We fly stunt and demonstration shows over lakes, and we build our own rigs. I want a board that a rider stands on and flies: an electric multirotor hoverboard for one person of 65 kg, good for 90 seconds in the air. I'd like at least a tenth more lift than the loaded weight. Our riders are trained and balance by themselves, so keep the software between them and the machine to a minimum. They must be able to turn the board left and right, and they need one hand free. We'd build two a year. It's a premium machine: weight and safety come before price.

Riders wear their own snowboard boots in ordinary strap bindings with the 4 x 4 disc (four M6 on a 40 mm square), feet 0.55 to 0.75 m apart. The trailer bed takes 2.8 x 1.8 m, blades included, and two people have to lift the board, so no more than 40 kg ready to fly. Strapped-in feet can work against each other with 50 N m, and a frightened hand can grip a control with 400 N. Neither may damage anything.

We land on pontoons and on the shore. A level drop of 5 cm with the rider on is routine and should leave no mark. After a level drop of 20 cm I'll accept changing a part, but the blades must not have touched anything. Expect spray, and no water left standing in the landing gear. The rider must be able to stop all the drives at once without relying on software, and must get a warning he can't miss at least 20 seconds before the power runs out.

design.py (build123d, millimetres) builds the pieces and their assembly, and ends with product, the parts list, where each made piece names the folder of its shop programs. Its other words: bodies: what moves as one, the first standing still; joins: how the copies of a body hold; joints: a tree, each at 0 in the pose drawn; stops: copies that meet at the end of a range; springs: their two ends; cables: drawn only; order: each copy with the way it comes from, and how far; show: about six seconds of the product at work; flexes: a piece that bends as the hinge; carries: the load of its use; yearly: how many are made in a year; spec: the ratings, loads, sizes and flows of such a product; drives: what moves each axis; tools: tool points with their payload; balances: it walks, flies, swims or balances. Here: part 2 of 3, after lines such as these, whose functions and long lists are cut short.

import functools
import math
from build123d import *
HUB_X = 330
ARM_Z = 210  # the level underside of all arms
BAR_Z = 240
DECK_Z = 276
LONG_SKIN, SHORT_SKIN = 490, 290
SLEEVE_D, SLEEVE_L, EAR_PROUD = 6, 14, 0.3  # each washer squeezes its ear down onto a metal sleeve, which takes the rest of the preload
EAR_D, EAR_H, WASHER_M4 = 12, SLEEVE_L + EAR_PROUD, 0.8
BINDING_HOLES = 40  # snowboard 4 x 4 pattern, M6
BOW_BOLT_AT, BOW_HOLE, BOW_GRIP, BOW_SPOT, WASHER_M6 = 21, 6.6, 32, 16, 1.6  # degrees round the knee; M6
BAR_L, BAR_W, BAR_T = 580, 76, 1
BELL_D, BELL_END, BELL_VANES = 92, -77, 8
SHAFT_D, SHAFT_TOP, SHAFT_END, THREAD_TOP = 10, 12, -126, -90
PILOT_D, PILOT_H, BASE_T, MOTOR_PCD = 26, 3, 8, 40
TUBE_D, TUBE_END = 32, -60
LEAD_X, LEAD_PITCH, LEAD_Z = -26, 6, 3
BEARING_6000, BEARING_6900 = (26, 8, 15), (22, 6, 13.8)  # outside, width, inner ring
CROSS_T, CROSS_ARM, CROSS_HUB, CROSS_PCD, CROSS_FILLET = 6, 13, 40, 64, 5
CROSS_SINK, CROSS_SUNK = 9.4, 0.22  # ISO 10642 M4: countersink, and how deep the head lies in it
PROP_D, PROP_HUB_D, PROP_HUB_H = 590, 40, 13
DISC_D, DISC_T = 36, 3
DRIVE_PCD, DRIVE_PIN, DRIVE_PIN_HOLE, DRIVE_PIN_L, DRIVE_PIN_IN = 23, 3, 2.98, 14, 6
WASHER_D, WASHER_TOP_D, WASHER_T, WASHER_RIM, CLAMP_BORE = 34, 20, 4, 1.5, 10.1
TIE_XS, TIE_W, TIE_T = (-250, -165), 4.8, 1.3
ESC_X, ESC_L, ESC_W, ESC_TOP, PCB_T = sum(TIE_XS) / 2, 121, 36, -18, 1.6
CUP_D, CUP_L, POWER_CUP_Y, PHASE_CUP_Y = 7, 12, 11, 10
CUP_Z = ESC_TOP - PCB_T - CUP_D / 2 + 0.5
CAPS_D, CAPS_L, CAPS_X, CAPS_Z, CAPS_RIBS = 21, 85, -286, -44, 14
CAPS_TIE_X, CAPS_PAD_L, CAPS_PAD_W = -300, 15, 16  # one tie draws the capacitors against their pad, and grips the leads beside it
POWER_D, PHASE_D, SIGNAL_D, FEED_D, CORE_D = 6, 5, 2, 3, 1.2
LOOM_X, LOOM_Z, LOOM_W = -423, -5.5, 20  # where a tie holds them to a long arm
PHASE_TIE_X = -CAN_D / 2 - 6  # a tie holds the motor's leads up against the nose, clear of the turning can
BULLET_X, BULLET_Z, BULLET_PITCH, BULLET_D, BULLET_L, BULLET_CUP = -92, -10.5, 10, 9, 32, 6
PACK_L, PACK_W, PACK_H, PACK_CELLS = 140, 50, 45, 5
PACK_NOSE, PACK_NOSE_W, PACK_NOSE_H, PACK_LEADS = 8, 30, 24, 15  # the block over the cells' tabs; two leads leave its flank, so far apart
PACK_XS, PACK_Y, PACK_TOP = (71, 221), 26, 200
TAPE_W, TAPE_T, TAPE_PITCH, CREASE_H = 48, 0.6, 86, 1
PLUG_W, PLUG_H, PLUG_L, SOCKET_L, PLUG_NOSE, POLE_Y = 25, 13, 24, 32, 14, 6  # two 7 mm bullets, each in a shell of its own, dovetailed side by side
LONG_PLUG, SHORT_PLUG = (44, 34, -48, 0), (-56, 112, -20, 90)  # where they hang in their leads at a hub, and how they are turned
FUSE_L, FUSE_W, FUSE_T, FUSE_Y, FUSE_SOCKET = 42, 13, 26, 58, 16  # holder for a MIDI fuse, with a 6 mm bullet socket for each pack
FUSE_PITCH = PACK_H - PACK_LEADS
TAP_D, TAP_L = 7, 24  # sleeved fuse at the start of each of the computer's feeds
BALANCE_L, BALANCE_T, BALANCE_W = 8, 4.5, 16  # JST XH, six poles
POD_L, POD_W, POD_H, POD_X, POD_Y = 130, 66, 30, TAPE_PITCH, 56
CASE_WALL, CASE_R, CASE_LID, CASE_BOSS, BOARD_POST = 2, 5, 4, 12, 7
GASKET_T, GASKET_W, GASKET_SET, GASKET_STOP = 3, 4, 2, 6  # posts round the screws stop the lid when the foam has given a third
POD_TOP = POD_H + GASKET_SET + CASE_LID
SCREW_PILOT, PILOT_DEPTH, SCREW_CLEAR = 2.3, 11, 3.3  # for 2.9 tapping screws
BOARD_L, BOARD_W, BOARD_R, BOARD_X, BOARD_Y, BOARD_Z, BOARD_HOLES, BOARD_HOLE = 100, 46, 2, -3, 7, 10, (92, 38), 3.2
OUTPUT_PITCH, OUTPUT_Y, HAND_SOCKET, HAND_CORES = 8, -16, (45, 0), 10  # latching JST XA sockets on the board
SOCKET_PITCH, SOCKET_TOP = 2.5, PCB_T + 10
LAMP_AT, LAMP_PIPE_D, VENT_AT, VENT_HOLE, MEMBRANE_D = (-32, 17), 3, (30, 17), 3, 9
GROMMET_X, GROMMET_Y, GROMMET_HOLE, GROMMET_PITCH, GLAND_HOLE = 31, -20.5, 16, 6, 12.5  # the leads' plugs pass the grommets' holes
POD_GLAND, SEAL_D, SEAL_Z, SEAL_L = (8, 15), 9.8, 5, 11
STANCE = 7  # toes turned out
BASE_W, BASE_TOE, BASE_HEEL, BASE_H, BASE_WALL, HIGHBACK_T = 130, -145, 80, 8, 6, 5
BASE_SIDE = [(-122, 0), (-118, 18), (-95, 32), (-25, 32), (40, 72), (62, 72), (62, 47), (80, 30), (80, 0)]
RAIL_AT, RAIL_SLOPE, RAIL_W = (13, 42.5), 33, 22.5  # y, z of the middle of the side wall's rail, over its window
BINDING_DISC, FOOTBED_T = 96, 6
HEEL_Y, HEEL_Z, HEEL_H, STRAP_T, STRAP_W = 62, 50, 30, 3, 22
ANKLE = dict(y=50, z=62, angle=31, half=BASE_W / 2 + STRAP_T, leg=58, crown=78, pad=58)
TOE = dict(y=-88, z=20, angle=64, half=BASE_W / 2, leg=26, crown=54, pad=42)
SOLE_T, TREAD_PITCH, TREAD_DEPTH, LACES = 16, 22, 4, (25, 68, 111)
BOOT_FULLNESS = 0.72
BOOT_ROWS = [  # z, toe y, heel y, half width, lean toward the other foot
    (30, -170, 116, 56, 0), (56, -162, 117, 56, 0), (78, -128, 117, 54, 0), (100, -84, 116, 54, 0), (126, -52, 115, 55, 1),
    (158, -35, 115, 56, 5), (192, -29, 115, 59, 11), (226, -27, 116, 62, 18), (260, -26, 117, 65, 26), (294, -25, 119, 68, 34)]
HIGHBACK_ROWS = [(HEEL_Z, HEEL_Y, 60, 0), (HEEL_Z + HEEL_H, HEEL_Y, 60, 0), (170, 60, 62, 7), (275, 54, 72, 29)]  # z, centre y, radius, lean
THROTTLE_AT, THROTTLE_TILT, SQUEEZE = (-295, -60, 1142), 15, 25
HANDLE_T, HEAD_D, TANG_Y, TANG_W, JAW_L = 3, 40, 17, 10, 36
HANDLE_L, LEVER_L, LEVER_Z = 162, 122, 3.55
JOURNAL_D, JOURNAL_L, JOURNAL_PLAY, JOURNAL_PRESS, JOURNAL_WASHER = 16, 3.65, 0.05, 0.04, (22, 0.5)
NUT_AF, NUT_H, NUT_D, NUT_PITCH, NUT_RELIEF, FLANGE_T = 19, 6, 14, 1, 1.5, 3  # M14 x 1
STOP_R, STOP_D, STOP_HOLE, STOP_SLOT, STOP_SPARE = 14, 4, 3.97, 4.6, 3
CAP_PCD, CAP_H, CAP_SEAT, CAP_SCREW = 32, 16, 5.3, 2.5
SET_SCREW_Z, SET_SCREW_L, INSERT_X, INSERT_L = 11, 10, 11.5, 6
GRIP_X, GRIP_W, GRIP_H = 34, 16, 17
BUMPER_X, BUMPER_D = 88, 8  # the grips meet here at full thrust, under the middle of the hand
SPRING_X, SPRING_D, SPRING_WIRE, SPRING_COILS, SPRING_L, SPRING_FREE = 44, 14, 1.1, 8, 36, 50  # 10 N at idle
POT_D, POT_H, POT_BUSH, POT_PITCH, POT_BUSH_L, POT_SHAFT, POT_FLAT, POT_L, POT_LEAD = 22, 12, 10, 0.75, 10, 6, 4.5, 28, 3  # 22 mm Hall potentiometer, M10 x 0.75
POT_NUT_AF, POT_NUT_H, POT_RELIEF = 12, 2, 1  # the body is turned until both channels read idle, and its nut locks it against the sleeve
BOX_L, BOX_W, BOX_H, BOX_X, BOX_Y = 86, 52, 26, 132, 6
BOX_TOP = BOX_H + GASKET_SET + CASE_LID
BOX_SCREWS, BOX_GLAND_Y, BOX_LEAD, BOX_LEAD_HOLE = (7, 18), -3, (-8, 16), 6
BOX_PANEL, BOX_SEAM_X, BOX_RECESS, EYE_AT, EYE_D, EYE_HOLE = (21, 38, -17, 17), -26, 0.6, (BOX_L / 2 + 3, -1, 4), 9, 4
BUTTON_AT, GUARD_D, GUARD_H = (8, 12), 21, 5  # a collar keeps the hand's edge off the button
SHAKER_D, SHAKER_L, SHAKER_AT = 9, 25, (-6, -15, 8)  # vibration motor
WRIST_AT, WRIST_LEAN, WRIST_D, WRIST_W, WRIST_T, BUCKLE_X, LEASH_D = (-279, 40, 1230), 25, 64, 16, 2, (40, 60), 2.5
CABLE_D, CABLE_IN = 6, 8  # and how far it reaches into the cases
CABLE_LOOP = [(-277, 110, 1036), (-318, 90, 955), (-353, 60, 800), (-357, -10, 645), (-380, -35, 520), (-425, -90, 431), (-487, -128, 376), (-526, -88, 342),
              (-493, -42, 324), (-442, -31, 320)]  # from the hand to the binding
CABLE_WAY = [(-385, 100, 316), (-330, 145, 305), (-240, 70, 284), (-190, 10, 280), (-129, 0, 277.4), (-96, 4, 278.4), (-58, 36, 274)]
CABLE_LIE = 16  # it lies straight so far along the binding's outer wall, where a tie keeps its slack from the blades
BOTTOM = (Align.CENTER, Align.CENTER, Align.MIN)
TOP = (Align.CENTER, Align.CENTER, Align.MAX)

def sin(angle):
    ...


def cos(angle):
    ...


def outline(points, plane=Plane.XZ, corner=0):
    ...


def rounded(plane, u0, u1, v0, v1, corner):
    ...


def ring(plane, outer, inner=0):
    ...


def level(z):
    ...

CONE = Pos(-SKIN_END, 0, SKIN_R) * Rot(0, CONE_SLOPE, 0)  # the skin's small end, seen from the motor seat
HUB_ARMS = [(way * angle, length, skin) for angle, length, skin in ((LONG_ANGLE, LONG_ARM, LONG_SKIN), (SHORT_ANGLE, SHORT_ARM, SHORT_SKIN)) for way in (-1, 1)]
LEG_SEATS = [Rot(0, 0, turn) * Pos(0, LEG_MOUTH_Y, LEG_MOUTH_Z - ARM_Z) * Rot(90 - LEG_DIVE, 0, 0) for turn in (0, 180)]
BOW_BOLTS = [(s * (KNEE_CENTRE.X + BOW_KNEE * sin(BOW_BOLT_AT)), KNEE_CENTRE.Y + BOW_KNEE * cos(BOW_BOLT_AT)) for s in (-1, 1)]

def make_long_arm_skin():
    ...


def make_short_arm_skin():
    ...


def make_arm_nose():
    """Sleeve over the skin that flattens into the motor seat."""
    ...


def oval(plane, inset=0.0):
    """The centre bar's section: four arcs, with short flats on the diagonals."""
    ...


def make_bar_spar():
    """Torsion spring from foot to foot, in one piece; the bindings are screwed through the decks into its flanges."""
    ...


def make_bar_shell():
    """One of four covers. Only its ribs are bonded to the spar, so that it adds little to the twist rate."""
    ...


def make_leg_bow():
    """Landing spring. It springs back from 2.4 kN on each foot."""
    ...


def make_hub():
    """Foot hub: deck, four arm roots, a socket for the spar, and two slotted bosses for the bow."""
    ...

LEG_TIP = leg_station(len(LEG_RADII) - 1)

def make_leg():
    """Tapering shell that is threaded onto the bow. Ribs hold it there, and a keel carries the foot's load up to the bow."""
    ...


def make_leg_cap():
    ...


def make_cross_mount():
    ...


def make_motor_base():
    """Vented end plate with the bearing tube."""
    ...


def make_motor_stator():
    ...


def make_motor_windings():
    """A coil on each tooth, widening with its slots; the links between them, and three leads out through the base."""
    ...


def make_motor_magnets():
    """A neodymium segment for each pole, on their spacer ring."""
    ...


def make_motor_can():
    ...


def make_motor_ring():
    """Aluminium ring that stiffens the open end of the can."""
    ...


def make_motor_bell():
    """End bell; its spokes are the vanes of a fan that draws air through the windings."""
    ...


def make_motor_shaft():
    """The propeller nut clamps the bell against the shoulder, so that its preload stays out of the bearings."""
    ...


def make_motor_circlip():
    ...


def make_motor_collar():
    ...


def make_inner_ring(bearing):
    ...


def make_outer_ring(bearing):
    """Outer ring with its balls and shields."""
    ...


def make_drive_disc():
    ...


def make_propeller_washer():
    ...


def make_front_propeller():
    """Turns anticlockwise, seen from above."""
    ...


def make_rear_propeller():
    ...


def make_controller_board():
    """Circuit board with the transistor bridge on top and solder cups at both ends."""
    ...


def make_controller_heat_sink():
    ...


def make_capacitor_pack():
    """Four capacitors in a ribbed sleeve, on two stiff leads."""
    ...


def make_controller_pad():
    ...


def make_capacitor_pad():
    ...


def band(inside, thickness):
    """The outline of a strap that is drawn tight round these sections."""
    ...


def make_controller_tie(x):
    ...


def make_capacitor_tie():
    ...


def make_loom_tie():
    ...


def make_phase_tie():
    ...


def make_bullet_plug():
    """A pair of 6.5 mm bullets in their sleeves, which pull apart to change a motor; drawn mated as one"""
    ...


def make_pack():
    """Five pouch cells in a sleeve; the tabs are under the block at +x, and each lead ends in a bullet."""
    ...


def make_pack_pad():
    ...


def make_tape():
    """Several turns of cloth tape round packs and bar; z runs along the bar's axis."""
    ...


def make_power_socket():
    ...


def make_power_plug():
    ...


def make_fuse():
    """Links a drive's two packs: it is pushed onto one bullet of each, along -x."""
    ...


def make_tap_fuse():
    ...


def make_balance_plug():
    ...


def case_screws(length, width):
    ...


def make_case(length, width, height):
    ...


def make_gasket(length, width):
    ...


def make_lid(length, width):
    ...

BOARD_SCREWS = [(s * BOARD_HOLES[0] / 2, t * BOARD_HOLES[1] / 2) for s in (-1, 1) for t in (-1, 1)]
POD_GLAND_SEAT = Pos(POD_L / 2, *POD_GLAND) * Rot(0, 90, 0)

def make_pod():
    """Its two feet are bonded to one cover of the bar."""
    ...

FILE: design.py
def make_pod_lid():
    with BuildPart() as lid:
        add(make_lid(POD_L, POD_W))
        with Locations((BOARD_X, BOARD_Y, CASE_LID)):
            with Locations(LAMP_AT):
                Hole(LAMP_PIPE_D / 2 + 0.15)
            with Locations(VENT_AT):
                Hole(VENT_HOLE / 2)
    return lid.part


def make_lamp_pipe():
    """Leads the light of the board's lamp to the lid; z = 0 is the lid's outer face."""
    with BuildPart() as pipe:
        Cylinder(LAMP_PIPE_D / 2 + 0.8, 0.8, align=BOTTOM)
        fillet(pipe.edges().sort_by(Axis.Z)[-1], 0.6)
        Cylinder(LAMP_PIPE_D / 2, POD_TOP - BOARD_Z - PCB_T - 2, align=TOP)
    return pipe.part


def make_membrane():
    """Closes the pod's vent against water, and lets it breathe."""
    with BuildPart() as membrane:
        Cylinder(MEMBRANE_D / 2, 0.3, align=BOTTOM)
    return membrane.part


def make_pod_gasket():
    return make_gasket(POD_L, POD_W)


def make_computer_board():
    with BuildPart() as board:
        extrude(rounded(Plane.XY, -BOARD_L / 2, BOARD_L / 2, -BOARD_W / 2, BOARD_W / 2, BOARD_R), PCB_T)
        with Locations(*BOARD_SCREWS):
            Hole(BOARD_HOLE / 2)
    return board.part


BOX_GLAND_SEAT = Pos(-BOX_L / 2, BOX_GLAND_Y, BOX_H / 2 + 1) * Rot(0, -90, 0)
BOX_LEAD_SEAT = Pos(BOX_L / 2 - CASE_WALL, *BOX_LEAD) * Rot(0, 90, 0)
SHAKER_SEAT = Pos(*SHAKER_AT) * Rot(0, 90, 0)


def make_hand_box():
    """Hangs under the fixed handle; +x is its top, where the leash is tied."""
    with BuildPart() as box:
        add(make_case(BOX_L, BOX_W, BOX_H))
        with Locations((BOX_L / 2 - 1, TANG_Y - BOX_Y, 0)):
            Box(9, TANG_W, BOX_H - 3, align=(Align.MAX, Align.CENTER, Align.MIN))
        with Locations(*[Pos(BOX_L / 2, TANG_Y - BOX_Y, z) * Rot(0, 90, 0) for z in BOX_SCREWS]):
            Hole(SCREW_PILOT / 2, 8)
        with Locations(SHAKER_AT):
            Box(SHAKER_L - 5, SHAKER_D + 2 * CASE_WALL, SHAKER_AT[2], align=TOP)
        extrude(ring(Plane(SHAKER_SEAT), SHAKER_D + 0.3), SHAKER_L / 2, both=True, mode=Mode.SUBTRACT)
        extrude(ring(Plane(EYE_AT), EYE_D, EYE_HOLE), 2, both=True)
        extrude(ring(Plane((*BUTTON_AT, 0)), GUARD_D, GUARD_D - 2 * CASE_WALL), -GUARD_H)
        extrude(rounded(Plane.XY, *BOX_PANEL, 3), BOX_RECESS, mode=Mode.SUBTRACT)
        with BuildSketch(Plane.YZ.offset(BOX_SEAM_X)):
            Rectangle(BOX_W, BOX_H - CASE_WALL, align=(Align.CENTER, Align.MIN))
            with Locations((0, BOX_RECESS)):
                Rectangle(BOX_W - 2 * BOX_RECESS, BOX_H, align=(Align.CENTER, Align.MIN), mode=Mode.SUBTRACT)
        extrude(amount=BOX_RECESS, both=True, mode=Mode.SUBTRACT)
        with Locations(BOX_GLAND_SEAT, (*BUTTON_AT, CASE_WALL)):
            Hole(GLAND_HOLE / 2, CASE_WALL)
        extrude(ring(Plane(BOX_LEAD_SEAT), BOX_LEAD_HOLE), CASE_WALL, mode=Mode.SUBTRACT)
    return box.part


def make_hand_box_gasket():
    return make_gasket(BOX_L, BOX_W)


def make_hand_box_lid():
    return make_lid(BOX_L, BOX_W)


def make_vibration_motor():
    with BuildPart() as motor:
        Cylinder(SHAKER_D / 2, SHAKER_L)
        fillet(motor.edges().filter_by(GeomType.CIRCLE), 0.8)
    return motor.part


def make_wrist_strap():
    """Band round the rider's wrist, with the buckle that takes the leash."""
    near, far = BUCKLE_X
    with BuildPart() as strap:
        extrude(ring(Plane.XY, WRIST_D, WRIST_D - 2 * WRIST_T), WRIST_W / 2, both=True)
        with Locations((WRIST_D / 2 - 1, 0, 0)):
            Box(near - WRIST_D / 2 + 2, 2 * WRIST_T, WRIST_W, align=(Align.MIN, Align.CENTER, Align.CENTER))
        extrude(rounded(Plane.XZ, near, far, -WRIST_W / 2 - 3, WRIST_W / 2 + 3, 4), 4, both=True)
        extrude(rounded(Plane.XZ, far - 8, far - 3, -WRIST_W / 2, WRIST_W / 2, 2), 4, both=True, mode=Mode.SUBTRACT)
    return strap.part


def make_gland():
    """M12 cable gland, tightened on the cable; z = 0 is the wall's outer face."""
    with BuildPart() as gland:
        extrude(ring(level(14), 14.4), 7)
        fillet(gland.edges().sort_by(Axis.Z)[-1], 3.5)
        extrude(ring(level(-7), 12), 22)
        with BuildSketch(level(0), level(6), level(9)):
            RegularPolygon(15 / 2, 6, major_radius=False)
        extrude(amount=5)
        Hole(CABLE_D / 2 + 0.6)
        extrude(ring(level(SEAL_Z), SEAL_D), SEAL_L, mode=Mode.SUBTRACT)
    return gland.part


def make_gland_seal():
    """The rubber sleeve that the dome nut squeezes onto the cable."""
    with BuildPart() as seal:
        extrude(ring(level(SEAL_Z), SEAL_D, CABLE_D - 1), SEAL_L)
    return seal.part


def make_nut(thread, flats, height):
    with BuildPart() as nut:
        with BuildSketch():
            RegularPolygon(flats / 2, 6, major_radius=False)
            Circle(thread / 2, mode=Mode.SUBTRACT)
        extrude(amount=height)
    return nut.part


def make_grommet(hole, lip):
    """Blind, in its groove round a case's wall."""
    r = hole / 2
    with BuildPart() as grommet:
        revolve(outline([(0, 0), (r - 1, 0), (r - 1, -lip), (r + lip, -lip), (r + lip, 0), (r, 0), (r, CASE_WALL), (r + lip, CASE_WALL), (r + lip, CASE_WALL + lip),
                         (r - 1, CASE_WALL + lip), (r - 1, CASE_WALL), (0, CASE_WALL)]), Axis.Z)
    return grommet.part


def make_pod_grommet():
    """Each hole is a fifth smaller than its lead, and is slit to the rim, so that leads with their plugs on are laid in; the slits are drawn shut"""
    with BuildPart() as grommet:
        add(make_grommet(GROMMET_HOLE, 2))
        Hole(0.8 * FEED_D / 2)
        with GridLocations(GROMMET_PITCH, GROMMET_PITCH, 2, 2):
            Hole(0.8 * SIGNAL_D / 2)
    return grommet.part


def make_box_grommet():
    with BuildPart() as grommet:
        add(make_grommet(BOX_LEAD_HOLE, 1.5))
        Hole(0.8 * POT_LEAD / 2)
    return grommet.part


def make_stop_button():
    with BuildPart() as button:
        revolve(outline([(0, 2), (4.5, 2), (4.5, 1.5), (6.2, 1.5), (7, 0.7), (7, 0), (6, 0), (6, -12), (5, -12), (5, -18), (0, -18)]), Axis.Z)
        with Locations((0, 0, -18)), GridLocations(5, 0, 2, 1):
            Box(0.5, 2.2, 5, align=TOP)
    return button.part


# ---------------------------------------------------------------- Throttle

def handle_outline(length, side):
    """One half of the pliers: jaw, head, crank and tang."""
    inner, outer = TANG_Y - TANG_W / 2, TANG_Y + TANG_W / 2
    points = [(-JAW_L, 0), (-JAW_L, -5), (-8, -13), (8, -2), (GRIP_X - 4, inner), (length, inner), (length, outer), (GRIP_X - 8, outer), (0, 6), (-8, 0)]
    with BuildSketch() as sketch:
        add(outline([(x, side * y) for x, y in points[::side]], Plane.XY, 2))
        Circle(HEAD_D / 2)
    return sketch.sketch


HANDLE_SCREWS = [(BOX_X + z, TANG_Y) for z in BOX_SCREWS]


def make_fixed_handle():
    with BuildPart() as handle:
        extrude(handle_outline(HANDLE_L, 1), HANDLE_T)
        Hole(JOURNAL_D / 2)
        with Locations((-STOP_R, 0)):
            Hole(STOP_HOLE / 2)
        with Locations(*HANDLE_SCREWS):
            Hole(SCREW_CLEAR / 2)
    return handle.part


def make_lever():
    play = math.degrees((STOP_SLOT - STOP_D) / 2 / STOP_R)
    with BuildPart() as lever:
        extrude(handle_outline(LEVER_L, -1), HANDLE_T)
        Hole(JOURNAL_D / 2)
        with PolarLocations(CAP_PCD / 2, 2, 90):
            Hole(CAP_SCREW / 2)
        with BuildSketch():  # the pin stops the lever at idle; at full thrust the grips meet first
            with BuildLine(mode=Mode.PRIVATE):
                sweep_of_pin = CenterArc((0, 0), STOP_R, 180 - STOP_SPARE, SQUEEZE + STOP_SPARE - play)
            SlotArc(sweep_of_pin, STOP_SLOT)
        extrude(amount=HANDLE_T, mode=Mode.SUBTRACT)
    return lever.part


NUT_Z = HANDLE_T + JOURNAL_L
RELIEF_D = NUT_D - 1.4 * NUT_PITCH
POT_Z = -FLANGE_T - POT_NUT_H - POT_RELIEF


def make_pivot_sleeve():
    """Pressed into the fixed handle, it is the lever's journal, and takes the hand's force; the potentiometer is screwed into its bore."""
    bore, tight, journal, top = POT_BUSH / 2, (JOURNAL_D + JOURNAL_PRESS) / 2, (JOURNAL_D - JOURNAL_PLAY) / 2, NUT_Z + NUT_H
    section = [(bore, 0), (tight, 0), (tight, HANDLE_T - 0.3), (journal, HANDLE_T), (journal, NUT_Z), (RELIEF_D / 2, NUT_Z), (RELIEF_D / 2, NUT_Z + NUT_RELIEF),
               (NUT_D / 2, NUT_Z + NUT_RELIEF), (NUT_D / 2, top - 0.6), (NUT_D / 2 - 0.6, top), (bore, top)]
    with BuildPart() as sleeve:
        revolve(outline(section), Axis.Z)
        add(Pos(0, 0, -FLANGE_T) * make_nut(POT_BUSH, NUT_AF, FLANGE_T))
    return sleeve.part


def make_pivot_washer():
    outside, thickness = JOURNAL_WASHER
    with BuildPart() as washer:
        extrude(ring(Plane.XY, outside, JOURNAL_D + 0.4), thickness)
    return washer.part


def make_pivot_nut():
    """Seats on the journal's shoulder, and leaves the lever 0.15 of end float."""
    return make_nut(NUT_D, NUT_AF, NUT_H)


INSERT_SEAT = Pos(-INSERT_X, 0, SET_SCREW_Z) * Rot(0, -90, 0)


def make_pivot_cap():
    """Carries the lever's angle to the potentiometer, without play: a set screw bears on the flat of its shaft."""
    with BuildPart() as cap:
        Cylinder(HEAD_D / 2, CAP_H, align=BOTTOM)
        fillet(cap.edges().sort_by(Axis.Z)[-1], 4)
        Cylinder(NUT_AF * 0.62, NUT_H + 0.8, align=BOTTOM, mode=Mode.SUBTRACT)
        Hole(POT_SHAFT / 2 + 0.2)
        with Locations(INSERT_SEAT):
            Cylinder(4.6 / 2, HEAD_D / 2, align=BOTTOM, mode=Mode.SUBTRACT)
            Hole(4 / 2, INSERT_L + 1)
            Hole(3.4 / 2, INSERT_X)
        with PolarLocations(CAP_PCD / 2, 2, 90):
            Hole(CAP_SCREW / 2 + 0.3)
        with BuildSketch(level(CAP_SEAT)):
            with PolarLocations(CAP_PCD / 2 + 5, 2, 90):
                SlotCenterToCenter(10, 5.6)
        extrude(amount=CAP_H, mode=Mode.SUBTRACT)
    return cap.part


GRIP_Z = (HANDLE_T + LEVER_Z) / 2
SPRING_AT = SPRING_X * cos(SQUEEZE / 2) - (TANG_Y - GRIP_W / 2) * sin(SQUEEZE / 2)


def make_grip():
    """Sleeve on a tang, with a seat and peg for the spring, a bumper, and a tunnel for the potentiometer's lead."""
    seat = Plane(Rot(0, 0, -SQUEEZE / 2) * Pos(SPRING_AT, SPRING_L / 2, 0) * Rot(90, 0, 0))
    with BuildPart() as grip:
        extrude(rounded(Plane.YZ.offset(GRIP_X), TANG_Y - GRIP_W / 2, TANG_Y + GRIP_W / 2, -GRIP_H / 2, GRIP_H / 2, 6), LEVER_L - GRIP_X)
        fillet(grip.faces().filter_by(Plane.YZ).edges(), 1.2)
        extrude(ring(seat, SPRING_D + 1.5), -7)
        extrude(ring(seat, SPRING_D + 1.5), 3, mode=Mode.SUBTRACT)
        extrude(ring(seat, SPRING_D - 2 * SPRING_WIRE - 0.6), 3)
        chamfer(grip.faces().filter_by(seat).sort_by(Axis(seat.origin, seat.z_dir))[-1].edges(), 0.8)
        extrude(ring(Plane((BUMPER_X, 0, 0), z_dir=(0, 1, 0)), BUMPER_D), TANG_Y)
        chamfer(grip.faces().sort_by(Axis.Y)[0].edges(), 1)
        with Locations((LEVER_L / 2, TANG_Y, HANDLE_T / 2 - GRIP_Z)):
            Box(2 * LEVER_L, TANG_W + 0.6, HANDLE_T + 0.4, mode=Mode.SUBTRACT)
            Box(2 * LEVER_L, POT_LEAD + 0.6, HANDLE_T / 2 + POT_LEAD + 0.6, align=TOP, mode=Mode.SUBTRACT)
    return grip.part


def make_throttle_spring():
    with BuildPart() as spring:
        extrude(ring(Plane.XY, SPRING_D, SPRING_D - 2 * SPRING_WIRE), SPRING_L)
    return spring.part


def make_potentiometer_body():
    """Potted, with its lead moulded in at +x; z = 0 is the shoulder."""
    with BuildPart() as body:
        Cylinder(POT_D / 2, POT_H, align=TOP)
        fillet(body.edges().sort_by(Axis.Z)[0], 0.8)
        extrude(ring(Plane((0, 0, -POT_H / 2), z_dir=(1, 0, 0)), 2 * POT_LEAD), POT_D / 2 + 3)
        Cylinder(POT_BUSH / 2, POT_BUSH_L, align=BOTTOM)
        with Locations((0, 0, -1.5)):
            Cylinder(POT_SHAFT / 2 + 0.06, POT_BUSH_L + 2, align=BOTTOM, mode=Mode.SUBTRACT)
    return body.part


def make_potentiometer_shaft():
    with BuildPart() as shaft:
        extrude(ring(level(-1.4), POT_SHAFT), POT_L + 1.4)
        chamfer(shaft.edges().sort_by(Axis.Z)[-1], 0.5)
        with Locations((POT_SHAFT / 2 - POT_FLAT, 0, POT_L)):
            Box(5, 10, 10, align=(Align.MAX, Align.CENTER, Align.MAX), mode=Mode.SUBTRACT)
    return shaft.part


# ---------------------------------------------------------------- Bindings and boots

def strap_plane(strap):
    """Across the foot, with y from the pivots to the crown."""
    return Plane((0, strap["y"], strap["z"]), (-1, 0, 0), (0, sin(strap["angle"]), cos(strap["angle"])))


def make_binding_base():
    half = BASE_W / 2
    with BuildPart() as base:
        extrude(rounded(Plane.XY, -half, half, BASE_TOE, BASE_HEEL, 18), BASE_H)
        for x in (-half, half - BASE_WALL):
            extrude(outline(BASE_SIDE, Plane.YZ.offset(x), 6), BASE_WALL, dir=(1, 0, 0))
        extrude(outline([(-8, 14), (58, 14), (48, 42), (34, 44)], Plane.YZ, 4), BASE_W, both=True, mode=Mode.SUBTRACT)
        with Locations((0, 0, BASE_H)):
            CounterBoreHole(BINDING_DISC / 2 - 4, BINDING_DISC / 2 + 0.1, BASE_H - 3)
        for strap in (ANKLE, TOE):
            extrude(ring(Plane((0, strap["y"], strap["z"]), z_dir=(1, 0, 0)), 5), BASE_W, both=True, mode=Mode.SUBTRACT)
    return base.part


def make_binding_disc():
    r = BINDING_DISC / 2
    with BuildPart() as disc:
        revolve(outline([(0, 0), (r - 4.1, 0), (r - 4.1, 3), (r, 3), (r, BASE_H), (0, BASE_H)]), Axis.Z)
        with Locations((0, 0, BASE_H)), GridLocations(BINDING_HOLES, BINDING_HOLES, 2, 2):
            CounterSinkHole(6.6 / 2, 13.44 / 2, counter_sink_angle=90)
    return disc.part


def make_footbed():
    half = BASE_W / 2 - BASE_WALL - 0.5
    with BuildPart() as bed:
        extrude(rounded(level(BASE_H), -half, half, BASE_TOE - 8, BASE_HEEL, 24), FOOTBED_T)
        chamfer(bed.faces().sort_by(Axis.Z)[-1].edges(), 1.5)
    return bed.part


def make_heel_cup():
    half = BASE_W / 2
    with BuildPart() as cup:
        with BuildSketch(level(HEEL_Z)):
            with Locations((0, HEEL_Y - half)):
                SlotCenterToCenter(2 * half, 2 * (half + STRAP_T), rotation=90)
                SlotCenterToCenter(2 * half, 2 * half, rotation=90, mode=Mode.SUBTRACT)
        extrude(amount=HEEL_H)
        side = [(ANKLE["y"] - 30, HEEL_Z), (2 * BASE_W, HEEL_Z), (2 * BASE_W, HEEL_Z + HEEL_H), (ANKLE["y"] + 5, HEEL_Z + HEEL_H)]
        extrude(outline(side, Plane.YZ, 3), BASE_W, both=True, mode=Mode.INTERSECT)
        extrude(ring(Plane((0, ANKLE["y"], ANKLE["z"]), z_dir=(1, 0, 0)), 5.5), BASE_W, both=True, mode=Mode.SUBTRACT)
    return cup.part


@functools.cache
def make_left_highback():
    top = HIGHBACK_ROWS[-1][0]
    shell = lambda more: [ring(Plane((lean, y, z)), 2 * (r + more)) for z, y, r, lean in HIGHBACK_ROWS]
    side = [(BASE_HEEL + 1, HEEL_Z - 30), (150, HEEL_Z - 30), (150, top - 5), (92, top - 5), (70, 190), (BASE_HEEL + 1, 110)]
    with BuildPart() as back:
        loft(shell(HIGHBACK_T), ruled=True)
        loft(shell(0), ruled=True, mode=Mode.SUBTRACT)
        extrude(outline(side, Plane.YZ, 20), BASE_W, both=True, mode=Mode.INTERSECT)
        with BuildSketch(Plane.XZ):  # windows
            with Locations((6, 145)), GridLocations(36, 0, 2, 1):
                SlotOverall(70, 16, rotation=85)
        extrude(amount=-2 * BASE_W, mode=Mode.SUBTRACT)
    return back.part


def make_right_highback():
    with BuildPart() as back:
        add(mirror(make_left_highback(), Plane.YZ, mode=Mode.PRIVATE))
    return back.part


def footprint(z, toe, heel, half, lean, more=0):
    """The boot's outline at one height, fuller than an ellipse."""
    full = lambda v: math.copysign(abs(v) ** BOOT_FULLNESS, v)
    points = [(lean + (half + more) * full(sin(a)), (toe + heel) / 2 + ((heel - toe) / 2 + more) * full(cos(a))) for a in range(15, 360, 30)]
    with BuildSketch(level(z)) as sketch:
        with BuildLine():
            Spline(*points[6:], *points[:6], periodic=True)
        make_face()
    return sketch.sketch


def arch(strap, more):
    half = strap["half"] + more
    with BuildSketch(strap_plane(strap)) as sketch:
        with Locations((0, strap["leg"])):
            Ellipse(half, strap["crown"] + more)
            Rectangle(2 * half, 3 * strap["crown"], align=(Align.CENTER, Align.MAX))
    return sketch.sketch


def make_strap(strap):
    """Ladder strap from pivot to pivot, with the pad that lies on the boot."""
    plane, top, pad = strap_plane(strap), strap["leg"] + strap["crown"], strap["pad"] / 2
    across = Plane(plane.origin, plane.y_dir, (1, 0, 0))
    with BuildPart() as loop:
        extrude(arch(strap, STRAP_T - 1), pad, both=True)
        edge = [(strap["leg"] + 8, pad / 2), (top - 25, pad), (top + 20, pad)]
        extrude(outline([(u, -v) for u, v in edge] + edge[::-1], across, 6), BASE_W, both=True, mode=Mode.INTERSECT)
        extrude(arch(strap, -9), BASE_W, both=True, mode=Mode.SUBTRACT)
        with BuildPart():
            extrude(arch(strap, STRAP_T), STRAP_W / 2, both=True)
            extrude(arch(strap, 0), STRAP_W, both=True, mode=Mode.SUBTRACT)
            extrude(rounded(across, -STRAP_W / 2, 2 * top, -STRAP_W / 2 - 0.1, STRAP_W / 2 + 0.1, STRAP_W / 2 - 1), BASE_W, both=True, mode=Mode.INTERSECT)
        extrude(ring(across, 5.5), BASE_W, both=True, mode=Mode.SUBTRACT)
    return loop.part


def make_ratchet():
    """Buckle with its lever standing off; y runs along the strap."""
    with BuildPart() as ratchet:
        extrude(outline([(0, 0), (26, 0), (26, 9), (44, 17), (43, 21), (18, 15), (6, 15), (-3, 22), (-6, 19), (0, 10)], Plane.YZ, 1), 13, both=True)
        with Locations((0, 13, 15)):
            Box(16, 12, 16, mode=Mode.SUBTRACT)
    return ratchet.part


def make_boot_sole():
    with BuildPart() as sole:
        extrude(footprint(*BOOT_ROWS[0], more=2), -SOLE_T)
        fillet(sole.faces().sort_by(Axis.Z)[0].edges(), 4)
        top, toe, heel, *_ = BOOT_ROWS[0]
        with Locations((0, (toe + heel) / 2, top - SOLE_T)), GridLocations(0, TREAD_PITCH, 1, 12):
            Box(BASE_W, TREAD_DEPTH, 2 * TREAD_DEPTH + 2, mode=Mode.SUBTRACT)
    return sole.part


@functools.cache
def make_left_boot():
    top, toe, heel, half, lean = BOOT_ROWS[-1]
    shin = Plane((lean, toe + 42, top), z_dir=(lean - BOOT_ROWS[-4][4], 0, top - BOOT_ROWS[-4][0]))
    tongue = [(0, -165), (44, -165), (48, -140), *((48 + up, step - lace) for lace in LACES[::-1] for up, step in ((0, -3), (2, -2), (2, 0), (0, 1))), (48, 16), (44, 22), (0, 22)]
    with BuildPart() as boot:
        loft([footprint(*row) for row in BOOT_ROWS])
        revolve(outline(tongue, Plane(Location(shin) * Location(Plane.XZ))), Axis(shin.origin, shin.z_dir))
        extrude(ring(Plane((lean, (toe + heel) / 2, top), z_dir=shin.z_dir).offset(40), 2 * half - 28), -150, mode=Mode.SUBTRACT)
    return boot.part


def make_right_boot():
    with BuildPart() as boot:
        add(mirror(make_left_boot(), Plane.YZ, mode=Mode.PRIVATE))
    return boot.part


# ---------------------------------------------------------------- Standard parts

def make_screw(d, length, head_d, head_h, key, dome=0.0):
    """Cap, button or pan head; z = 0 is the face that bears on the work."""
    with BuildPart() as screw:
        Cylinder(head_d / 2, head_h, align=BOTTOM)
        fillet(screw.edges().sort_by(Axis.Z)[-1], dome or d / 10)
        Cylinder(d / 2, length, align=TOP)
        chamfer(screw.edges().sort_by(Axis.Z)[0], d / 8)
        with BuildSketch(level(head_h)):
            RegularPolygon(key / 2, 6, major_radius=False)
        extrude(amount=-0.55 * head_h, mode=Mode.SUBTRACT)
    return screw.part


def make_tapping_screw(length):
    with BuildPart() as screw:
        revolve(outline([(0, 2.4), (1.8, 2.4), (2.75, 1.4), (2.75, 0), (1.45, 0), (1.45, 2.3 - length), (0.3, -length), (0, -length)]), Axis.Z)
        with Locations((0, 0, 2.4)), PolarLocations(0, 2, 0, 180):
            Box(3, 0.7, 1.4, align=TOP, mode=Mode.SUBTRACT)
    return screw.part


def make_countersunk_screw(d, length, key):
    head = 1.12 * d
    with BuildPart() as screw:
        revolve(outline([(0, 0), (head, 0), (d / 2, d / 2 - head), (d / 2, d / 10 - length), (0.4 * d, -length), (0, -length)]), Axis.Z)
        with BuildSketch():
            RegularPolygon(key / 2, 6, major_radius=False)
        extrude(amount=-0.45 * d, mode=Mode.SUBTRACT)
    return screw.part


def make_sleeve():
    with BuildPart() as sleeve:
        extrude(ring(Plane.XY, SLEEVE_D, 4.3), SLEEVE_L)
    return sleeve.part


def make_insert():
    with BuildPart() as insert:
        extrude(ring(Plane.XY, 4, 3), -INSERT_L)
    return insert.part


def make_set_screw():
    with BuildPart() as screw:
        Cylinder(3 / 2, SET_SCREW_L, align=TOP)
        chamfer(screw.edges().sort_by(Axis.Z)[0], 0.35)
        with BuildSketch():
            RegularPolygon(1.5 / 2, 6, major_radius=False)
        extrude(amount=-2, mode=Mode.SUBTRACT)
    return screw.part


def make_washer(outside, bore, thickness):
    with BuildPart() as washer:
        extrude(ring(Plane.XY, outside, bore), thickness)
    return washer.part


def make_lock_nut(d, flats, hexagon, height):
    r, corner, crown = d / 2, 0.58 * flats, flats / 2 - 0.5
    with BuildPart() as nut:
        add(make_nut(d, flats, hexagon))
        revolve(outline([(0, 0), (flats / 2, 0), (corner, d / 10), (corner, hexagon - d / 10), (flats / 2, hexagon), (0, hexagon)]), Axis.Z, mode=Mode.INTERSECT)
        revolve(outline([(r, hexagon), (crown, hexagon), (crown, height - d / 10), (crown - d / 10, height), (r, height)]), Axis.Z)
    return nut.part


def make_pin(d, length):
    with BuildPart() as pin:
        Cylinder(d / 2, length, align=BOTTOM)
        chamfer(pin.edges().filter_by(GeomType.CIRCLE), 0.3)
    return pin.part


# ---------------------------------------------------------------- Places

SIDES, PHASES = (-1, 1), (-1, 0, 1)  # left and right, seen from the front; a motor's three leads
HUBS = [Pos(side * HUB_X, 0, ARM_Z) * Rot(0, 0, 90 - 90 * side) for side in SIDES]
ARMS = [(hub * Rot(0, 0, turn) * Pos(length, 0, 0), skin) for hub in HUBS for turn, length, skin in HUB_ARMS]
SEATS = [seat for seat, _ in ARMS]  # under each nose, x outward along the arm
LONG_SEATS, SHORT_SEATS = ([seat for seat, skin in ARMS if skin == kind] for kind in (LONG_SKIN, SHORT_SKIN))
MOTORS = [seat * Pos(0, 0, -CROSS_T) for seat in SEATS]
ROTORS = [Pos(motor.position) for motor in MOTORS]
PROP_Z = BELL_END - DISC_T - PROP_HUB_H / 2
FLIP = Rot(180, 0, 0)
ACROSS = Location(Plane.YZ)  # stands a flat outline across x
LEGS = [hub * seat for hub in HUBS for seat in LEG_SEATS]
BAR = Pos(0, 0, BAR_Z)
SHELLS = [BAR * Pos(side * BAR_L / 4, 0, 0) * Rot(0, 0, 90 - 90 * y) for side in SIDES for y in SIDES]
BOW_SEATS = [hub * Pos(0, y, z) * Rot(0, 90, 0) for hub in HUBS for y, z in BOW_BOLTS]  # the bolts' heads are outward
PACKS = [Pos(side * x, y * PACK_Y, PACK_TOP - (row + 0.5) * PACK_H) * Rot(0, 0, 90 - 90 * side) for side in SIDES for x in PACK_XS for y in SIDES for row in (0, 1)]
TAPE_XS = [k * TAPE_PITCH for k in range(-3, 4)]
HANDS = [math.copysign(1, turn) for turn, _, _ in HUB_ARMS] * len(HUBS)  # the flank of its hub on which each drive lies
PLUG_SPOTS = [LONG_PLUG if skin == LONG_SKIN else SHORT_PLUG for _, skin in ARMS]
PLUGS = [HUBS[k // 4] * Pos(x, hand * y, z) * Rot(0, 0, hand * turn) for k, (hand, (x, y, z, turn)) in enumerate(zip(HANDS, PLUG_SPOTS))]
FUSES = [Pos(side * (x + PACK_L / 2 + PACK_NOSE / 2), y * FUSE_Y, PACK_TOP - PACK_H) * Rot(0, 0, 90 * y) for side in SIDES for x in PACK_XS for y in SIDES]
FEEDS = (2, 7)  # the drives on the rear short arms feed the computer
TAPS = [PLUGS[k] * Pos(TAP_L / 2, -POLE_Y / 2, (PLUG_H + TAP_D) / 2) for k in FEEDS]
BALANCE_PLUGS = [Pos(0, math.copysign((PACK_W + BALANCE_T) / 2, pack.position.Y), (1, -1)[n % 2] * (PACK_H - BALANCE_W - 6) / 2) * pack * Pos((PACK_L - BALANCE_L) / 2, 0, 0)
                 for n, pack in enumerate(PACKS)]
POD = Location(Plane((POD_X, POD_Y, BAR_Z), (-1, 0, 0), (0, 1, 0)))
BOARD = POD * Pos(BOARD_X, BOARD_Y, BOARD_Z)
GROMMET_SEATS = [POD * Pos(-side * GROMMET_X, GROMMET_Y, 0) for side in SIDES]
DECKS = [Pos(side * HUB_X, 0, DECK_Z) for side in SIDES]
BINDINGS = [deck * Rot(0, 0, side * STANCE) for deck, side in zip(DECKS, SIDES)]
ANKLE_PIVOTS, TOE_PIVOTS = ([Pos(s * (strap["half"] + STRAP_T), strap["y"], strap["z"]) * Rot(0, 90 * s, 0) for s in SIDES] for strap in (ANKLE, TOE))
RATCHETS = [binding * Location(strap_plane(strap)) * Pos(-side * (strap["half"] + STRAP_T), max(strap["leg"] - 28, 14), 0) * Rot(0, -90 * side, 0)
            for binding, side in zip(BINDINGS, SIDES) for strap in (ANKLE, TOE)]
THROTTLE = Location(Plane(THROTTLE_AT, (0, cos(THROTTLE_TILT), sin(THROTTLE_TILT)), (0, sin(THROTTLE_TILT), -cos(THROTTLE_TILT))))
HANDLE = THROTTLE * Rot(0, 0, SQUEEZE / 2)
LEVER = THROTTLE * Rot(0, 0, -SQUEEZE / 2) * Pos(0, 0, LEVER_Z)
CAP = LEVER * Pos(0, 0, HANDLE_T)
SENSOR = HANDLE * Pos(0, 0, POT_Z) * Rot(0, 0, 50)  # its lead points at the grip
BOX = HANDLE * Location(Plane((BOX_X, BOX_Y, HANDLE_T + BOX_L / 2), (0, 0, -1), (1, 0, 0)))
BUTTON = BOX * Pos(*BUTTON_AT, 0) * FLIP

WRIST = Pos(*WRIST_AT) * Rot(0, WRIST_LEAN, 0) * Rot(-WRIST_LEAN, 0, 0)
GLANDS = [POD * POD_GLAND_SEAT, BOX * BOX_GLAND_SEAT]
CABLE_TIE_X = -1.5 * TAPE_PITCH
RAIL = BINDINGS[0] * Pos(-BASE_W / 2, *RAIL_AT)


def point(place, x=0, y=0, z=0):
    return (place * Pos(x, y, z)).position


def toward(place, x, y, z):
    return point(place, x, y, z) - place.position


def circle_of(count, diameter, start):
    return [Pos(diameter / 2 * cos(start + 360 * k / count), diameter / 2 * sin(start + 360 * k / count), 0) for k in range(count)]


def square_of(side):
    return [Pos(s * side / 2, t * side / 2, 0) for s in SIDES for t in SIDES]


def make_throttle_cable():
    """Ten screened cores in a red sheath, from the hand round the boot and along the bar; the rider holds its upper end."""
    pod, box = GLANDS
    fore, aft = (point(RAIL, -CABLE_D / 2 - 0.1, end * CABLE_LIE / 2) for end in SIDES)
    with BuildPart() as cable:
        with BuildLine():
            Line(point(box, z=-CABLE_IN), point(box, z=24))
            Spline(point(box, z=24), *CABLE_LOOP, fore, tangents=(toward(box, 0, 0, 1), toward(RAIL, 0, 1, 0)), tangent_scalars=(1, 1))
            Line(fore, aft)
            Spline(aft, *CABLE_WAY, point(pod, z=24), tangents=(toward(RAIL, 0, 1, 0), toward(pod, 0, 0, -1)), tangent_scalars=(1, 1))
            Line(point(pod, z=24), point(pod, z=-CABLE_IN))
        with BuildSketch(Plane(box).offset(-CABLE_IN)):
            Circle(CABLE_D / 2)
        sweep()
    return cable.part


def make_leash():
    """Cord from the buckle of the wrist strap to a loop through the hand box's eye."""
    loop = BOX * Pos(*EYE_AT) * Pos((EYE_D + EYE_HOLE) / 4, 0, 0)
    reach = (EYE_D - EYE_HOLE) / 2 + LEASH_D / 2
    with BuildPart() as leash:
        with BuildLine():
            Spline(point(WRIST, BUCKLE_X[1]), point(WRIST, BUCKLE_X[1] + 9, 0, -12), point(loop, reach), tangents=(toward(WRIST, 1, 0, 0), toward(loop, -1, -0.5, 0)))
        with BuildSketch(Plane(WRIST * Pos(BUCKLE_X[1], 0, 0) * ACROSS)):
            Circle(LEASH_D / 2 - 0.1)
        sweep()
        with Locations(loop * Rot(90, 0, 0)):
            Torus(reach, LEASH_D / 2)
    return leash.part


def make_cable_tie():
    with BuildPart() as tie:
        extrude(band([oval(Plane.XY, -0.05), ring(Plane((0, CABLE_WAY[-3][2] - BAR_Z, 0)), CABLE_D + 0.2)], TIE_T), TIE_W / 2, both=True)
        with Locations((BAR_W / 2 + 0.5, 0)):
            Box(5.6, 8, 8, align=(Align.MIN, Align.CENTER, Align.CENTER))
    return tie.part


def make_binding_tie():
    """Through the window, round the rail and the cable, which crosses it aslant."""
    rail = rounded(Plane.XY, -0.1, BASE_WALL + 0.1, -RAIL_W / 2, RAIL_W / 2, 0.3)
    half = (CABLE_D + TIE_W * sin(RAIL_SLOPE)) / cos(RAIL_SLOPE) / 2
    lead = rounded(Plane.XY, -CABLE_D - 0.1, 0, -half, half, CABLE_D / 2)
    with BuildPart() as tie:
        extrude(band([rail, lead], TIE_T), TIE_W / 2, both=True)
        with Locations((BASE_WALL / 2, -RAIL_W / 2 - 0.8)):
            Box(8, 5.6, 6, align=(Align.CENTER, Align.MAX, Align.CENTER))
    return tie.part


if __name__ == "__main__":
    shell, hub, bow, leg, leg_cap, nose = make_bar_shell(), make_hub(), make_leg_bow(), make_leg(), make_leg_cap(), make_arm_nose()
    bow_bolt, bow_washer, bow_nut = make_screw(6, 45, 10, 6, 5), make_washer(12, 6.4, WASHER_M6), make_lock_nut(6, 10, 5.2, 7)
    long_skin, short_skin, cross_mount = make_long_arm_skin(), make_short_arm_skin(), make_cross_mount()
    base, stator, windings, magnets = make_motor_base(), make_motor_stator(), make_motor_windings(), make_motor_magnets()
    can, end_ring, bell, shaft, circlip, collar = make_motor_can(), make_motor_ring(), make_motor_bell(), make_motor_shaft(), make_motor_circlip(), make_motor_collar()
    thrust_inner, thrust_outer = make_inner_ring(BEARING_6000), make_outer_ring(BEARING_6000)
    base_inner, base_outer = make_inner_ring(BEARING_6900), make_outer_ring(BEARING_6900)
    disc, drive_pin, prop_washer, prop_nut = make_drive_disc(), make_pin(DRIVE_PIN, DRIVE_PIN_L), make_propeller_washer(), make_lock_nut(SHAFT_D, 16, 8.4, 11.4)
    front_prop, rear_prop = make_front_propeller(), make_rear_propeller()
    motor_screw, mount_screw, washer = make_countersunk_screw(4, 12, 2.5), make_screw(4, 20, 7, 4, 3), make_washer(9, 4.3, WASHER_M4)
    sleeve, fuse, tap_fuse, balance_plug = make_sleeve(), make_fuse(), make_tap_fuse(), make_balance_plug()
    controller, heat_sink, capacitors, pad = make_controller_board(), make_controller_heat_sink(), make_capacitor_pack(), make_controller_pad()
    inner_tie, outer_tie = (make_controller_tie(x) for x in TIE_XS)
    capacitor_pad, capacitor_tie, loom_tie, phase_tie, bullet = make_capacitor_pad(), make_capacitor_tie(), make_loom_tie(), make_phase_tie(), make_bullet_plug()
    pack, pack_pad, tape, socket, plug = make_pack(), make_pack_pad(), make_tape(), make_power_socket(), make_power_plug()
    gland, gland_seal, gland_nut, grommet = make_gland(), make_gland_seal(), make_nut(12, 18, 5), make_pod_grommet()
    short_screw, long_screw = make_tapping_screw(9.5), make_tapping_screw(13)
    binding_base, binding_disc, footbed, heel_cup, sole = make_binding_base(), make_binding_disc(), make_footbed(), make_heel_cup(), make_boot_sole()
    ankle_strap, toe_strap, ratchet = make_strap(ANKLE), make_strap(TOE), make_ratchet()
    binding_screw = make_countersunk_screw(6, 25, 4)
    ankle_screw, toe_screw = (make_screw(5, length, 9.5, 2.75, 3, 2.3) for length in (12, 8))
    grip, cap_screw = make_grip(), make_screw(CAP_SCREW, 8, 4.5, 2.5, 2)
    assembly = Compound(children=[
        BAR * make_bar_spar(),  # Bar spar-1
        *[place * shell for place in SHELLS],  # Bar shell
        *[place * hub for place in HUBS],  # Hub
        *[place * ACROSS * bow for place in HUBS],  # Leg bow
        *[seat * end * Pos(0, 0, BOW_GRIP / 2) * bow_washer for seat in BOW_SEATS for end in (Location(), FLIP)],  # Bow washer
        *[seat * Pos(0, 0, BOW_GRIP / 2 + WASHER_M6) * bow_bolt for seat in BOW_SEATS],  # Bow bolt
        *[seat * FLIP * Pos(0, 0, BOW_GRIP / 2 + WASHER_M6) * bow_nut for seat in BOW_SEATS],  # Bow nut
        *[place * leg for place in LEGS],  # Leg
        *[place * LEG_TIP * leg_cap for place in LEGS],  # Leg cap
        *[seat * CONE * long_skin for seat in LONG_SEATS],  # Long arm skin
        *[seat * CONE * short_skin for seat in SHORT_SEATS],  # Short arm skin
        *[seat * nose for seat in SEATS],  # Arm nose
        *[seat * cross_mount for seat in SEATS],  # Cross mount
        *[seat * spot * Pos(0, 0, -CROSS_SUNK) * motor_screw for seat in SEATS for spot in circle_of(4, MOTOR_PCD, 45)],  # Motor screw
        *[seat * spot * sleeve for seat in SEATS for spot in circle_of(4, CROSS_PCD, 45)],  # Mount sleeve
        *[seat * spot * Pos(0, 0, EAR_H) * washer for seat in SEATS for spot in circle_of(4, CROSS_PCD, 45)],  # Mount washer
        *[seat * spot * Pos(0, 0, EAR_H + WASHER_M4) * mount_screw for seat in SEATS for spot in circle_of(4, CROSS_PCD, 45)],  # Mount screw
        *[motor * base for motor in MOTORS],  # Motor base
        *[motor * stator for motor in MOTORS],  # Motor stator
        *[motor * windings for motor in MOTORS],  # Motor windings
        *[motor * Pos(0, 0, TUBE_END) * thrust_outer for motor in MOTORS],  # Motor bearing 6000 outer ring
        *[motor * Pos(0, 0, TUBE_END) * thrust_inner for motor in MOTORS],  # Motor bearing 6000 inner ring
        *[motor * Pos(0, 0, PILOT_H - BEARING_6900[1]) * base_outer for motor in MOTORS],  # Motor bearing 6900 outer ring
        *[motor * Pos(0, 0, PILOT_H - BEARING_6900[1]) * base_inner for motor in MOTORS],  # Motor bearing 6900 inner ring
        *[rotor * shaft for rotor in ROTORS],  # Motor shaft
        *[rotor * circlip for rotor in ROTORS],  # Motor circlip
        *[rotor * collar for rotor in ROTORS],  # Motor collar
        *[rotor * magnets for rotor in ROTORS],  # Motor magnets
        *[rotor * can for rotor in ROTORS],  # Motor can
        *[rotor * end_ring for rotor in ROTORS],  # Motor ring
        *[rotor * bell for rotor in ROTORS],  # Motor bell
        *[rotor * Pos(0, 0, BELL_END) * disc for rotor in ROTORS],  # Drive disc
        *[rotor * spot * Pos(0, 0, BELL_END + DRIVE_PIN_IN - DRIVE_PIN_L) * drive_pin for rotor in ROTORS for spot in circle_of(2, DRIVE_PCD, 90)],  # Drive pin
        *[rotor * Pos(0, 0, PROP_Z) * front_prop for rotor in ROTORS if rotor.position.Y < 0],  # Front propeller
        *[rotor * Pos(0, 0, PROP_Z) * rear_prop for rotor in ROTORS if rotor.position.Y > 0],  # Rear propeller
        *[rotor * Pos(0, 0, PROP_Z - PROP_HUB_H / 2) * FLIP * prop_washer for rotor in ROTORS],  # Propeller washer
        *[rotor * Pos(0, 0, PROP_Z - PROP_HUB_H / 2 - WASHER_T) * FLIP * prop_nut for rotor in ROTORS],  # Propeller nut
        *[seat * Pos(x, 0, ESC_TOP) * ACROSS * pad for seat in SEATS for x in TIE_XS],  # Controller pad
        *[seat * Pos(ESC_X, 0, 0) * controller for seat in SEATS],  # Speed controller board
        *[seat * Pos(ESC_X, 0, 0) * heat_sink for seat in SEATS],  # Speed controller heat sink
        *[seat * Pos(CAPS_X, 0, CAPS_Z) * capacitors for seat in SEATS],  # Capacitor pack
        *[seat * Pos(CAPS_TIE_X, 0, 0) * ACROSS * capacitor_pad for seat in SEATS],  # Capacitor pad
        *[seat * Pos(CAPS_TIE_X, 0, 0) * ACROSS * capacitor_tie for seat in SEATS],  # Capacitor tie
        *[seat * Pos(TIE_XS[0], 0, 0) * ACROSS * inner_tie for seat in SEATS],  # Inner tie
        *[seat * Pos(TIE_XS[1], 0, 0) * ACROSS * outer_tie for seat in SEATS],  # Outer tie
        *[seat * Pos(LOOM_X, 0, 0) * ACROSS * loom_tie for seat in LONG_SEATS],  # Loom tie
        *[seat * Pos(PHASE_TIE_X, 0, 0) * ACROSS * phase_tie for seat in SEATS],  # Phase tie
        *[seat * Pos(BULLET_X, phase * BULLET_PITCH, BULLET_Z) * bullet for seat in SEATS for phase in PHASES],  # Bullet plug
        *[place * socket for place in PLUGS],  # Power socket
        *[place * plug for place in PLUGS],  # Power plug
        *[place * tap_fuse for place in TAPS],  # Tap fuse
        *[place * pack for place in PACKS],  # Battery pack
        *[place * balance_plug for place in BALANCE_PLUGS],  # Balance plug
        *[place * fuse for place in FUSES],  # Fuse
        *[Pos(side * x, 0, PACK_TOP) * pack_pad for side in SIDES for x in PACK_XS],  # Pack pad
        *[BAR * Pos(x, 0, 0) * ACROSS * tape for x in TAPE_XS],  # Tape band
        POD * make_pod(),  # Pod-1
        POD * Pos(0, 0, POD_H + GASKET_SET - GASKET_T) * make_pod_gasket(),  # Pod gasket-1
        POD * Pos(0, 0, POD_H + GASKET_SET) * make_pod_lid(),  # Pod lid-1
        *[POD * Pos(x, y, POD_TOP) * long_screw for x, y in case_screws(POD_L, POD_W)],  # Pod screw
        POD * Pos(BOARD_X, BOARD_Y, POD_TOP) * Pos(*LAMP_AT, 0) * make_lamp_pipe(),  # Lamp pipe-1
        POD * Pos(BOARD_X, BOARD_Y, POD_TOP) * Pos(*VENT_AT, 0) * make_membrane(),  # Membrane-1
        BOARD * make_computer_board(),  # Computer board-1
        *[BOARD * Pos(x, y, PCB_T) * short_screw for x, y in BOARD_SCREWS],  # Board screw
        *[place * grommet for place in GROMMET_SEATS],  # Pod grommet
        *[place * gland for place in GLANDS],  # Gland
        *[place * gland_seal for place in GLANDS],  # Gland seal
        *[place * Pos(0, 0, -CASE_WALL) * FLIP * gland_nut for place in GLANDS],  # Gland nut
        Location() * make_throttle_cable(),  # Throttle cable-1
        BAR * Pos(CABLE_TIE_X, 0, 0) * ACROSS * make_cable_tie(),  # Cable tie-1
        RAIL * Rot(RAIL_SLOPE - 90, 0, 0) * make_binding_tie(),  # Binding tie-1
        *[place * binding_base for place in BINDINGS],  # Binding base
        *[place * binding_disc for place in DECKS],  # Binding disc
        *[place * spot * Pos(0, 0, BASE_H) * binding_screw for place in DECKS for spot in square_of(BINDING_HOLES)],  # Binding screw
        *[place * footbed for place in BINDINGS],  # Footbed
        *[place * heel_cup for place in BINDINGS],  # Heel cup
        BINDINGS[0] * make_left_highback(),  # Left highback-1
        BINDINGS[1] * make_right_highback(),  # Right highback-1
        *[place * ankle_strap for place in BINDINGS],  # Ankle strap
        *[place * toe_strap for place in BINDINGS],  # Toe strap
        *[place * ratchet for place in RATCHETS],  # Ratchet
        *[place * pivot * ankle_screw for place in BINDINGS for pivot in ANKLE_PIVOTS],  # Ankle screw
        *[place * pivot * toe_screw for place in BINDINGS for pivot in TOE_PIVOTS],  # Toe screw
        *[place * sole for place in BINDINGS],  # Boot sole
        BINDINGS[0] * make_left_boot(),  # Left boot-1
        BINDINGS[1] * make_right_boot(),  # Right boot-1
        HANDLE * make_fixed_handle(),  # Fixed handle-1
        LEVER * make_lever(),  # Lever-1
        HANDLE * Pos(-STOP_R, 0, 0) * make_pin(STOP_D, 6),  # Stop pin-1
        HANDLE * make_pivot_sleeve(),  # Pivot sleeve-1
        HANDLE * Pos(0, 0, HANDLE_T) * make_pivot_washer(),  # Pivot washer-1
        HANDLE * Pos(0, 0, NUT_Z) * make_pivot_nut(),  # Pivot nut-1
        SENSOR * make_potentiometer_body(),  # Potentiometer body-1
        LEVER * Pos(0, 0, POT_Z - LEVER_Z) * make_potentiometer_shaft(),  # Potentiometer shaft-1
        SENSOR * Pos(0, 0, POT_RELIEF) * make_nut(POT_BUSH, POT_NUT_AF, POT_NUT_H),  # Potentiometer nut-1
        CAP * make_pivot_cap(),  # Pivot cap-1
        CAP * INSERT_SEAT * make_insert(),  # Cap insert-1
        CAP * INSERT_SEAT * Pos(0, 0, SET_SCREW_L + POT_FLAT - POT_SHAFT / 2 - INSERT_X) * make_set_screw(),  # Set screw-1
        *[CAP * spot * Pos(0, 0, CAP_SEAT) * cap_screw for spot in circle_of(2, CAP_PCD, 90)],  # Cap screw
        *[place * grip for place in (HANDLE * Pos(0, 0, GRIP_Z), LEVER * Pos(0, 0, GRIP_Z - LEVER_Z) * FLIP)],  # Grip
        THROTTLE * Pos(SPRING_AT, SPRING_L / 2, GRIP_Z) * Rot(90, 0, 0) * make_throttle_spring(),  # Throttle spring-1
        BOX * make_hand_box(),  # Hand box-1
        BOX * Pos(0, 0, BOX_H + GASKET_SET - GASKET_T) * make_hand_box_gasket(),  # Hand box gasket-1
        BOX * Pos(0, 0, BOX_H + GASKET_SET) * make_hand_box_lid(),  # Hand box lid-1
        *[BOX * Pos(x, y, BOX_TOP) * long_screw for x, y in case_screws(BOX_L, BOX_W)],  # Box screw
        BOX * BOX_LEAD_SEAT * make_box_grommet(),  # Box grommet-1
        BOX * SHAKER_SEAT * make_vibration_motor(),  # Vibration motor-1
        WRIST * make_wrist_strap(),  # Wrist strap-1
        Location() * make_leash(),  # Leash-1
        *[HANDLE * Pos(x, y, 0) * FLIP * short_screw for x, y in HANDLE_SCREWS],  # Handle screw
        BUTTON * make_stop_button(),  # Stop button-1
        BUTTON * Pos(0, 0, -CASE_WALL) * FLIP * make_nut(12, 14, 3),  # Button nut-1
    ])


# ---------------------------------------------------------------- Wiring and webs

CORD = "#e3d3a3 cord"
HALVES = ("frame", "right half")


def on(body, place, *points):
    """Stops of a cable: x, y, z, and after them its direction there, if that is fixed."""
    return [(body, point(place, *p[:3]), toward(place, *p[3:]) if p[3:] else None) for p in points]


def cable(d, finish, stops):
    """A smooth run through its stops."""
    chords = [(b[1] - a[1]).normalized() for a, b in zip(stops, stops[1:])]
    free = [chords[0], *(a + b for a, b in zip(chords, chords[1:])), chords[-1]]
    return {"d": d, "finish": finish, "through": [[body, at, (way if fixed is None else fixed).normalized()] for (body, at, fixed), way in zip(stops, free)]}


PX, NX, PY, PZ, NZ = (1, 0, 0), (-1, 0, 0), (0, 1, 0), (0, 0, 1), (0, 0, -1)  # directions


def under_hub(k, body, *points):
    """Stops for drive k, seen from its hub, with y toward its own flank."""
    return on(body, HUBS[k // 4], *[(x, HANDS[k] * y, z, *(way and (way[0], HANDS[k] * way[1], way[2]))) for x, y, z, *way in points])


def power_wiring(k):
    """Drive k: from one pack through the fuse to the other, then plus and minus through the plug to the controller."""
    body, (seat, skin), hand = HALVES[k // 4], ARMS[k], HANDS[k]
    long = skin == LONG_SKIN
    x = PACK_XS[not long] + (PACK_L + PACK_NOSE) / 2 - HUB_X  # the inner packs feed the long arms
    top, flank = PACK_TOP - ARM_Z, PACK_Y + PACK_NOSE_W / 2
    links = [top - PACK_H + s * FUSE_PITCH / 2 for s in SIDES]
    lower, upper = links[0] - PACK_LEADS, links[1] + PACK_LEADS
    runs = [cable(POWER_D, "red silicone", under_hub(k, "frame", (x, flank, z), (x, FUSE_Y + FUSE_SOCKET, z))) for z in links]
    if long:  # in a loop over the packs' edge, under the tape beside the bar, and down round the bow
        dive = lambda y: [(x + 65, y, top + 4, *PX), (-48, y, top + 6, *PX), (-26, y, -19, 1, 0, -1.6), (-6, y, -42, 1, 0, -0.6)]
        ways = [[(x, flank, upper, *PY), (x - 1, 56, -28, 0, 1, -0.3), (x - 23, 77, -23, -1, -0.1, 0.7), (x - 34, 57, -7, 0.2, -1, 0.2), (x - 6, 37, -5, 1, -0.1, 0), *dive(32)],
                [(x, flank, lower, *PY), (x - 2, 60, -83, -0.3, 1, 0.2), (x - 25, 73, -46, -0.1, -0.3, 1), (x - 20, 54, -10, 0.6, -0.9, 1), (x + 6, 41, 0, *PX), *dive(41)]]
    else:  # inboard of the leg, with no slack that could reach a blade
        ways = [[(x, flank, upper, *PY), (x - 2, 59, -23, -0.4, 1, 0.2)],
                [(x, flank, lower, *PY), (x - 1, 57, -83, -0.3, 1, 0.2), (x - 22, 72, -63, -0.4, -0.1, 1), (x - 27, 68, -39, 0, 0.05, 1)]]
    for way, side, colour in zip(ways, SIDES, ("red silicone", "black silicone")):
        pole = hand * side
        runs.append(cable(POWER_D, colour, under_hub(k, "frame", *way) + on(body, PLUGS[k], (-PLUG_L, pole * POLE_Y, 0, *PX))))
        stops = on(body, PLUGS[k], (SOCKET_L, pole * POLE_Y, 0, *PX))
        if long:
            stops += on(body, seat, (-510, pole * POLE_Y, -16), (LOOM_X, pole * POLE_Y, LOOM_Z, *PX))
        stops += on(body, seat, *[(along, pole * POWER_CUP_Y, CUP_Z, *PX) for along in (CAPS_TIE_X - TIE_W, ESC_X - ESC_L / 2)])
        runs.append(cable(POWER_D, colour, stops))
    return runs


def phase_wiring(k):
    """The controller's three leads and the motor's, which meet in bullet plugs."""
    body, seat, runs = HALVES[k // 4], SEATS[k], []
    for phase, colour in zip(PHASES, ("black silicone", "yellow silicone", "blue silicone")):
        cup = lambda end, depth: (BULLET_X + end * (BULLET_L / 2 - depth), phase * BULLET_PITCH, BULLET_Z, *PX)
        base = lambda x: (x, phase * LEAD_PITCH, LEAD_Z - CROSS_T, *PX)
        runs.append(cable(PHASE_D, colour, on(body, seat, (ESC_X + ESC_L / 2, phase * PHASE_CUP_Y, CUP_Z, *PX), cup(-1, 0), cup(-1, BULLET_CUP))))
        runs.append(cable(PHASE_D, colour, on(body, seat, cup(1, BULLET_CUP), cup(1, 0), base(PHASE_TIE_X), base(LEAD_X - 2))))
    return runs


def out_of_pod(half, socket_x, dx, dy):
    """From a socket on the board's edge through a hole of the grommet on that side."""
    start, hole = on("frame", BOARD, (socket_x, OUTPUT_Y, SOCKET_TOP)), on("frame", GROMMET_SEATS[half], (dx, dy, 6, *NZ), (dx, dy, -6, *NZ))
    across = hole[0][1] - start[0][1]
    return [("frame", start[0][1], Vector(across.X, 0, across.Z)), *hole]
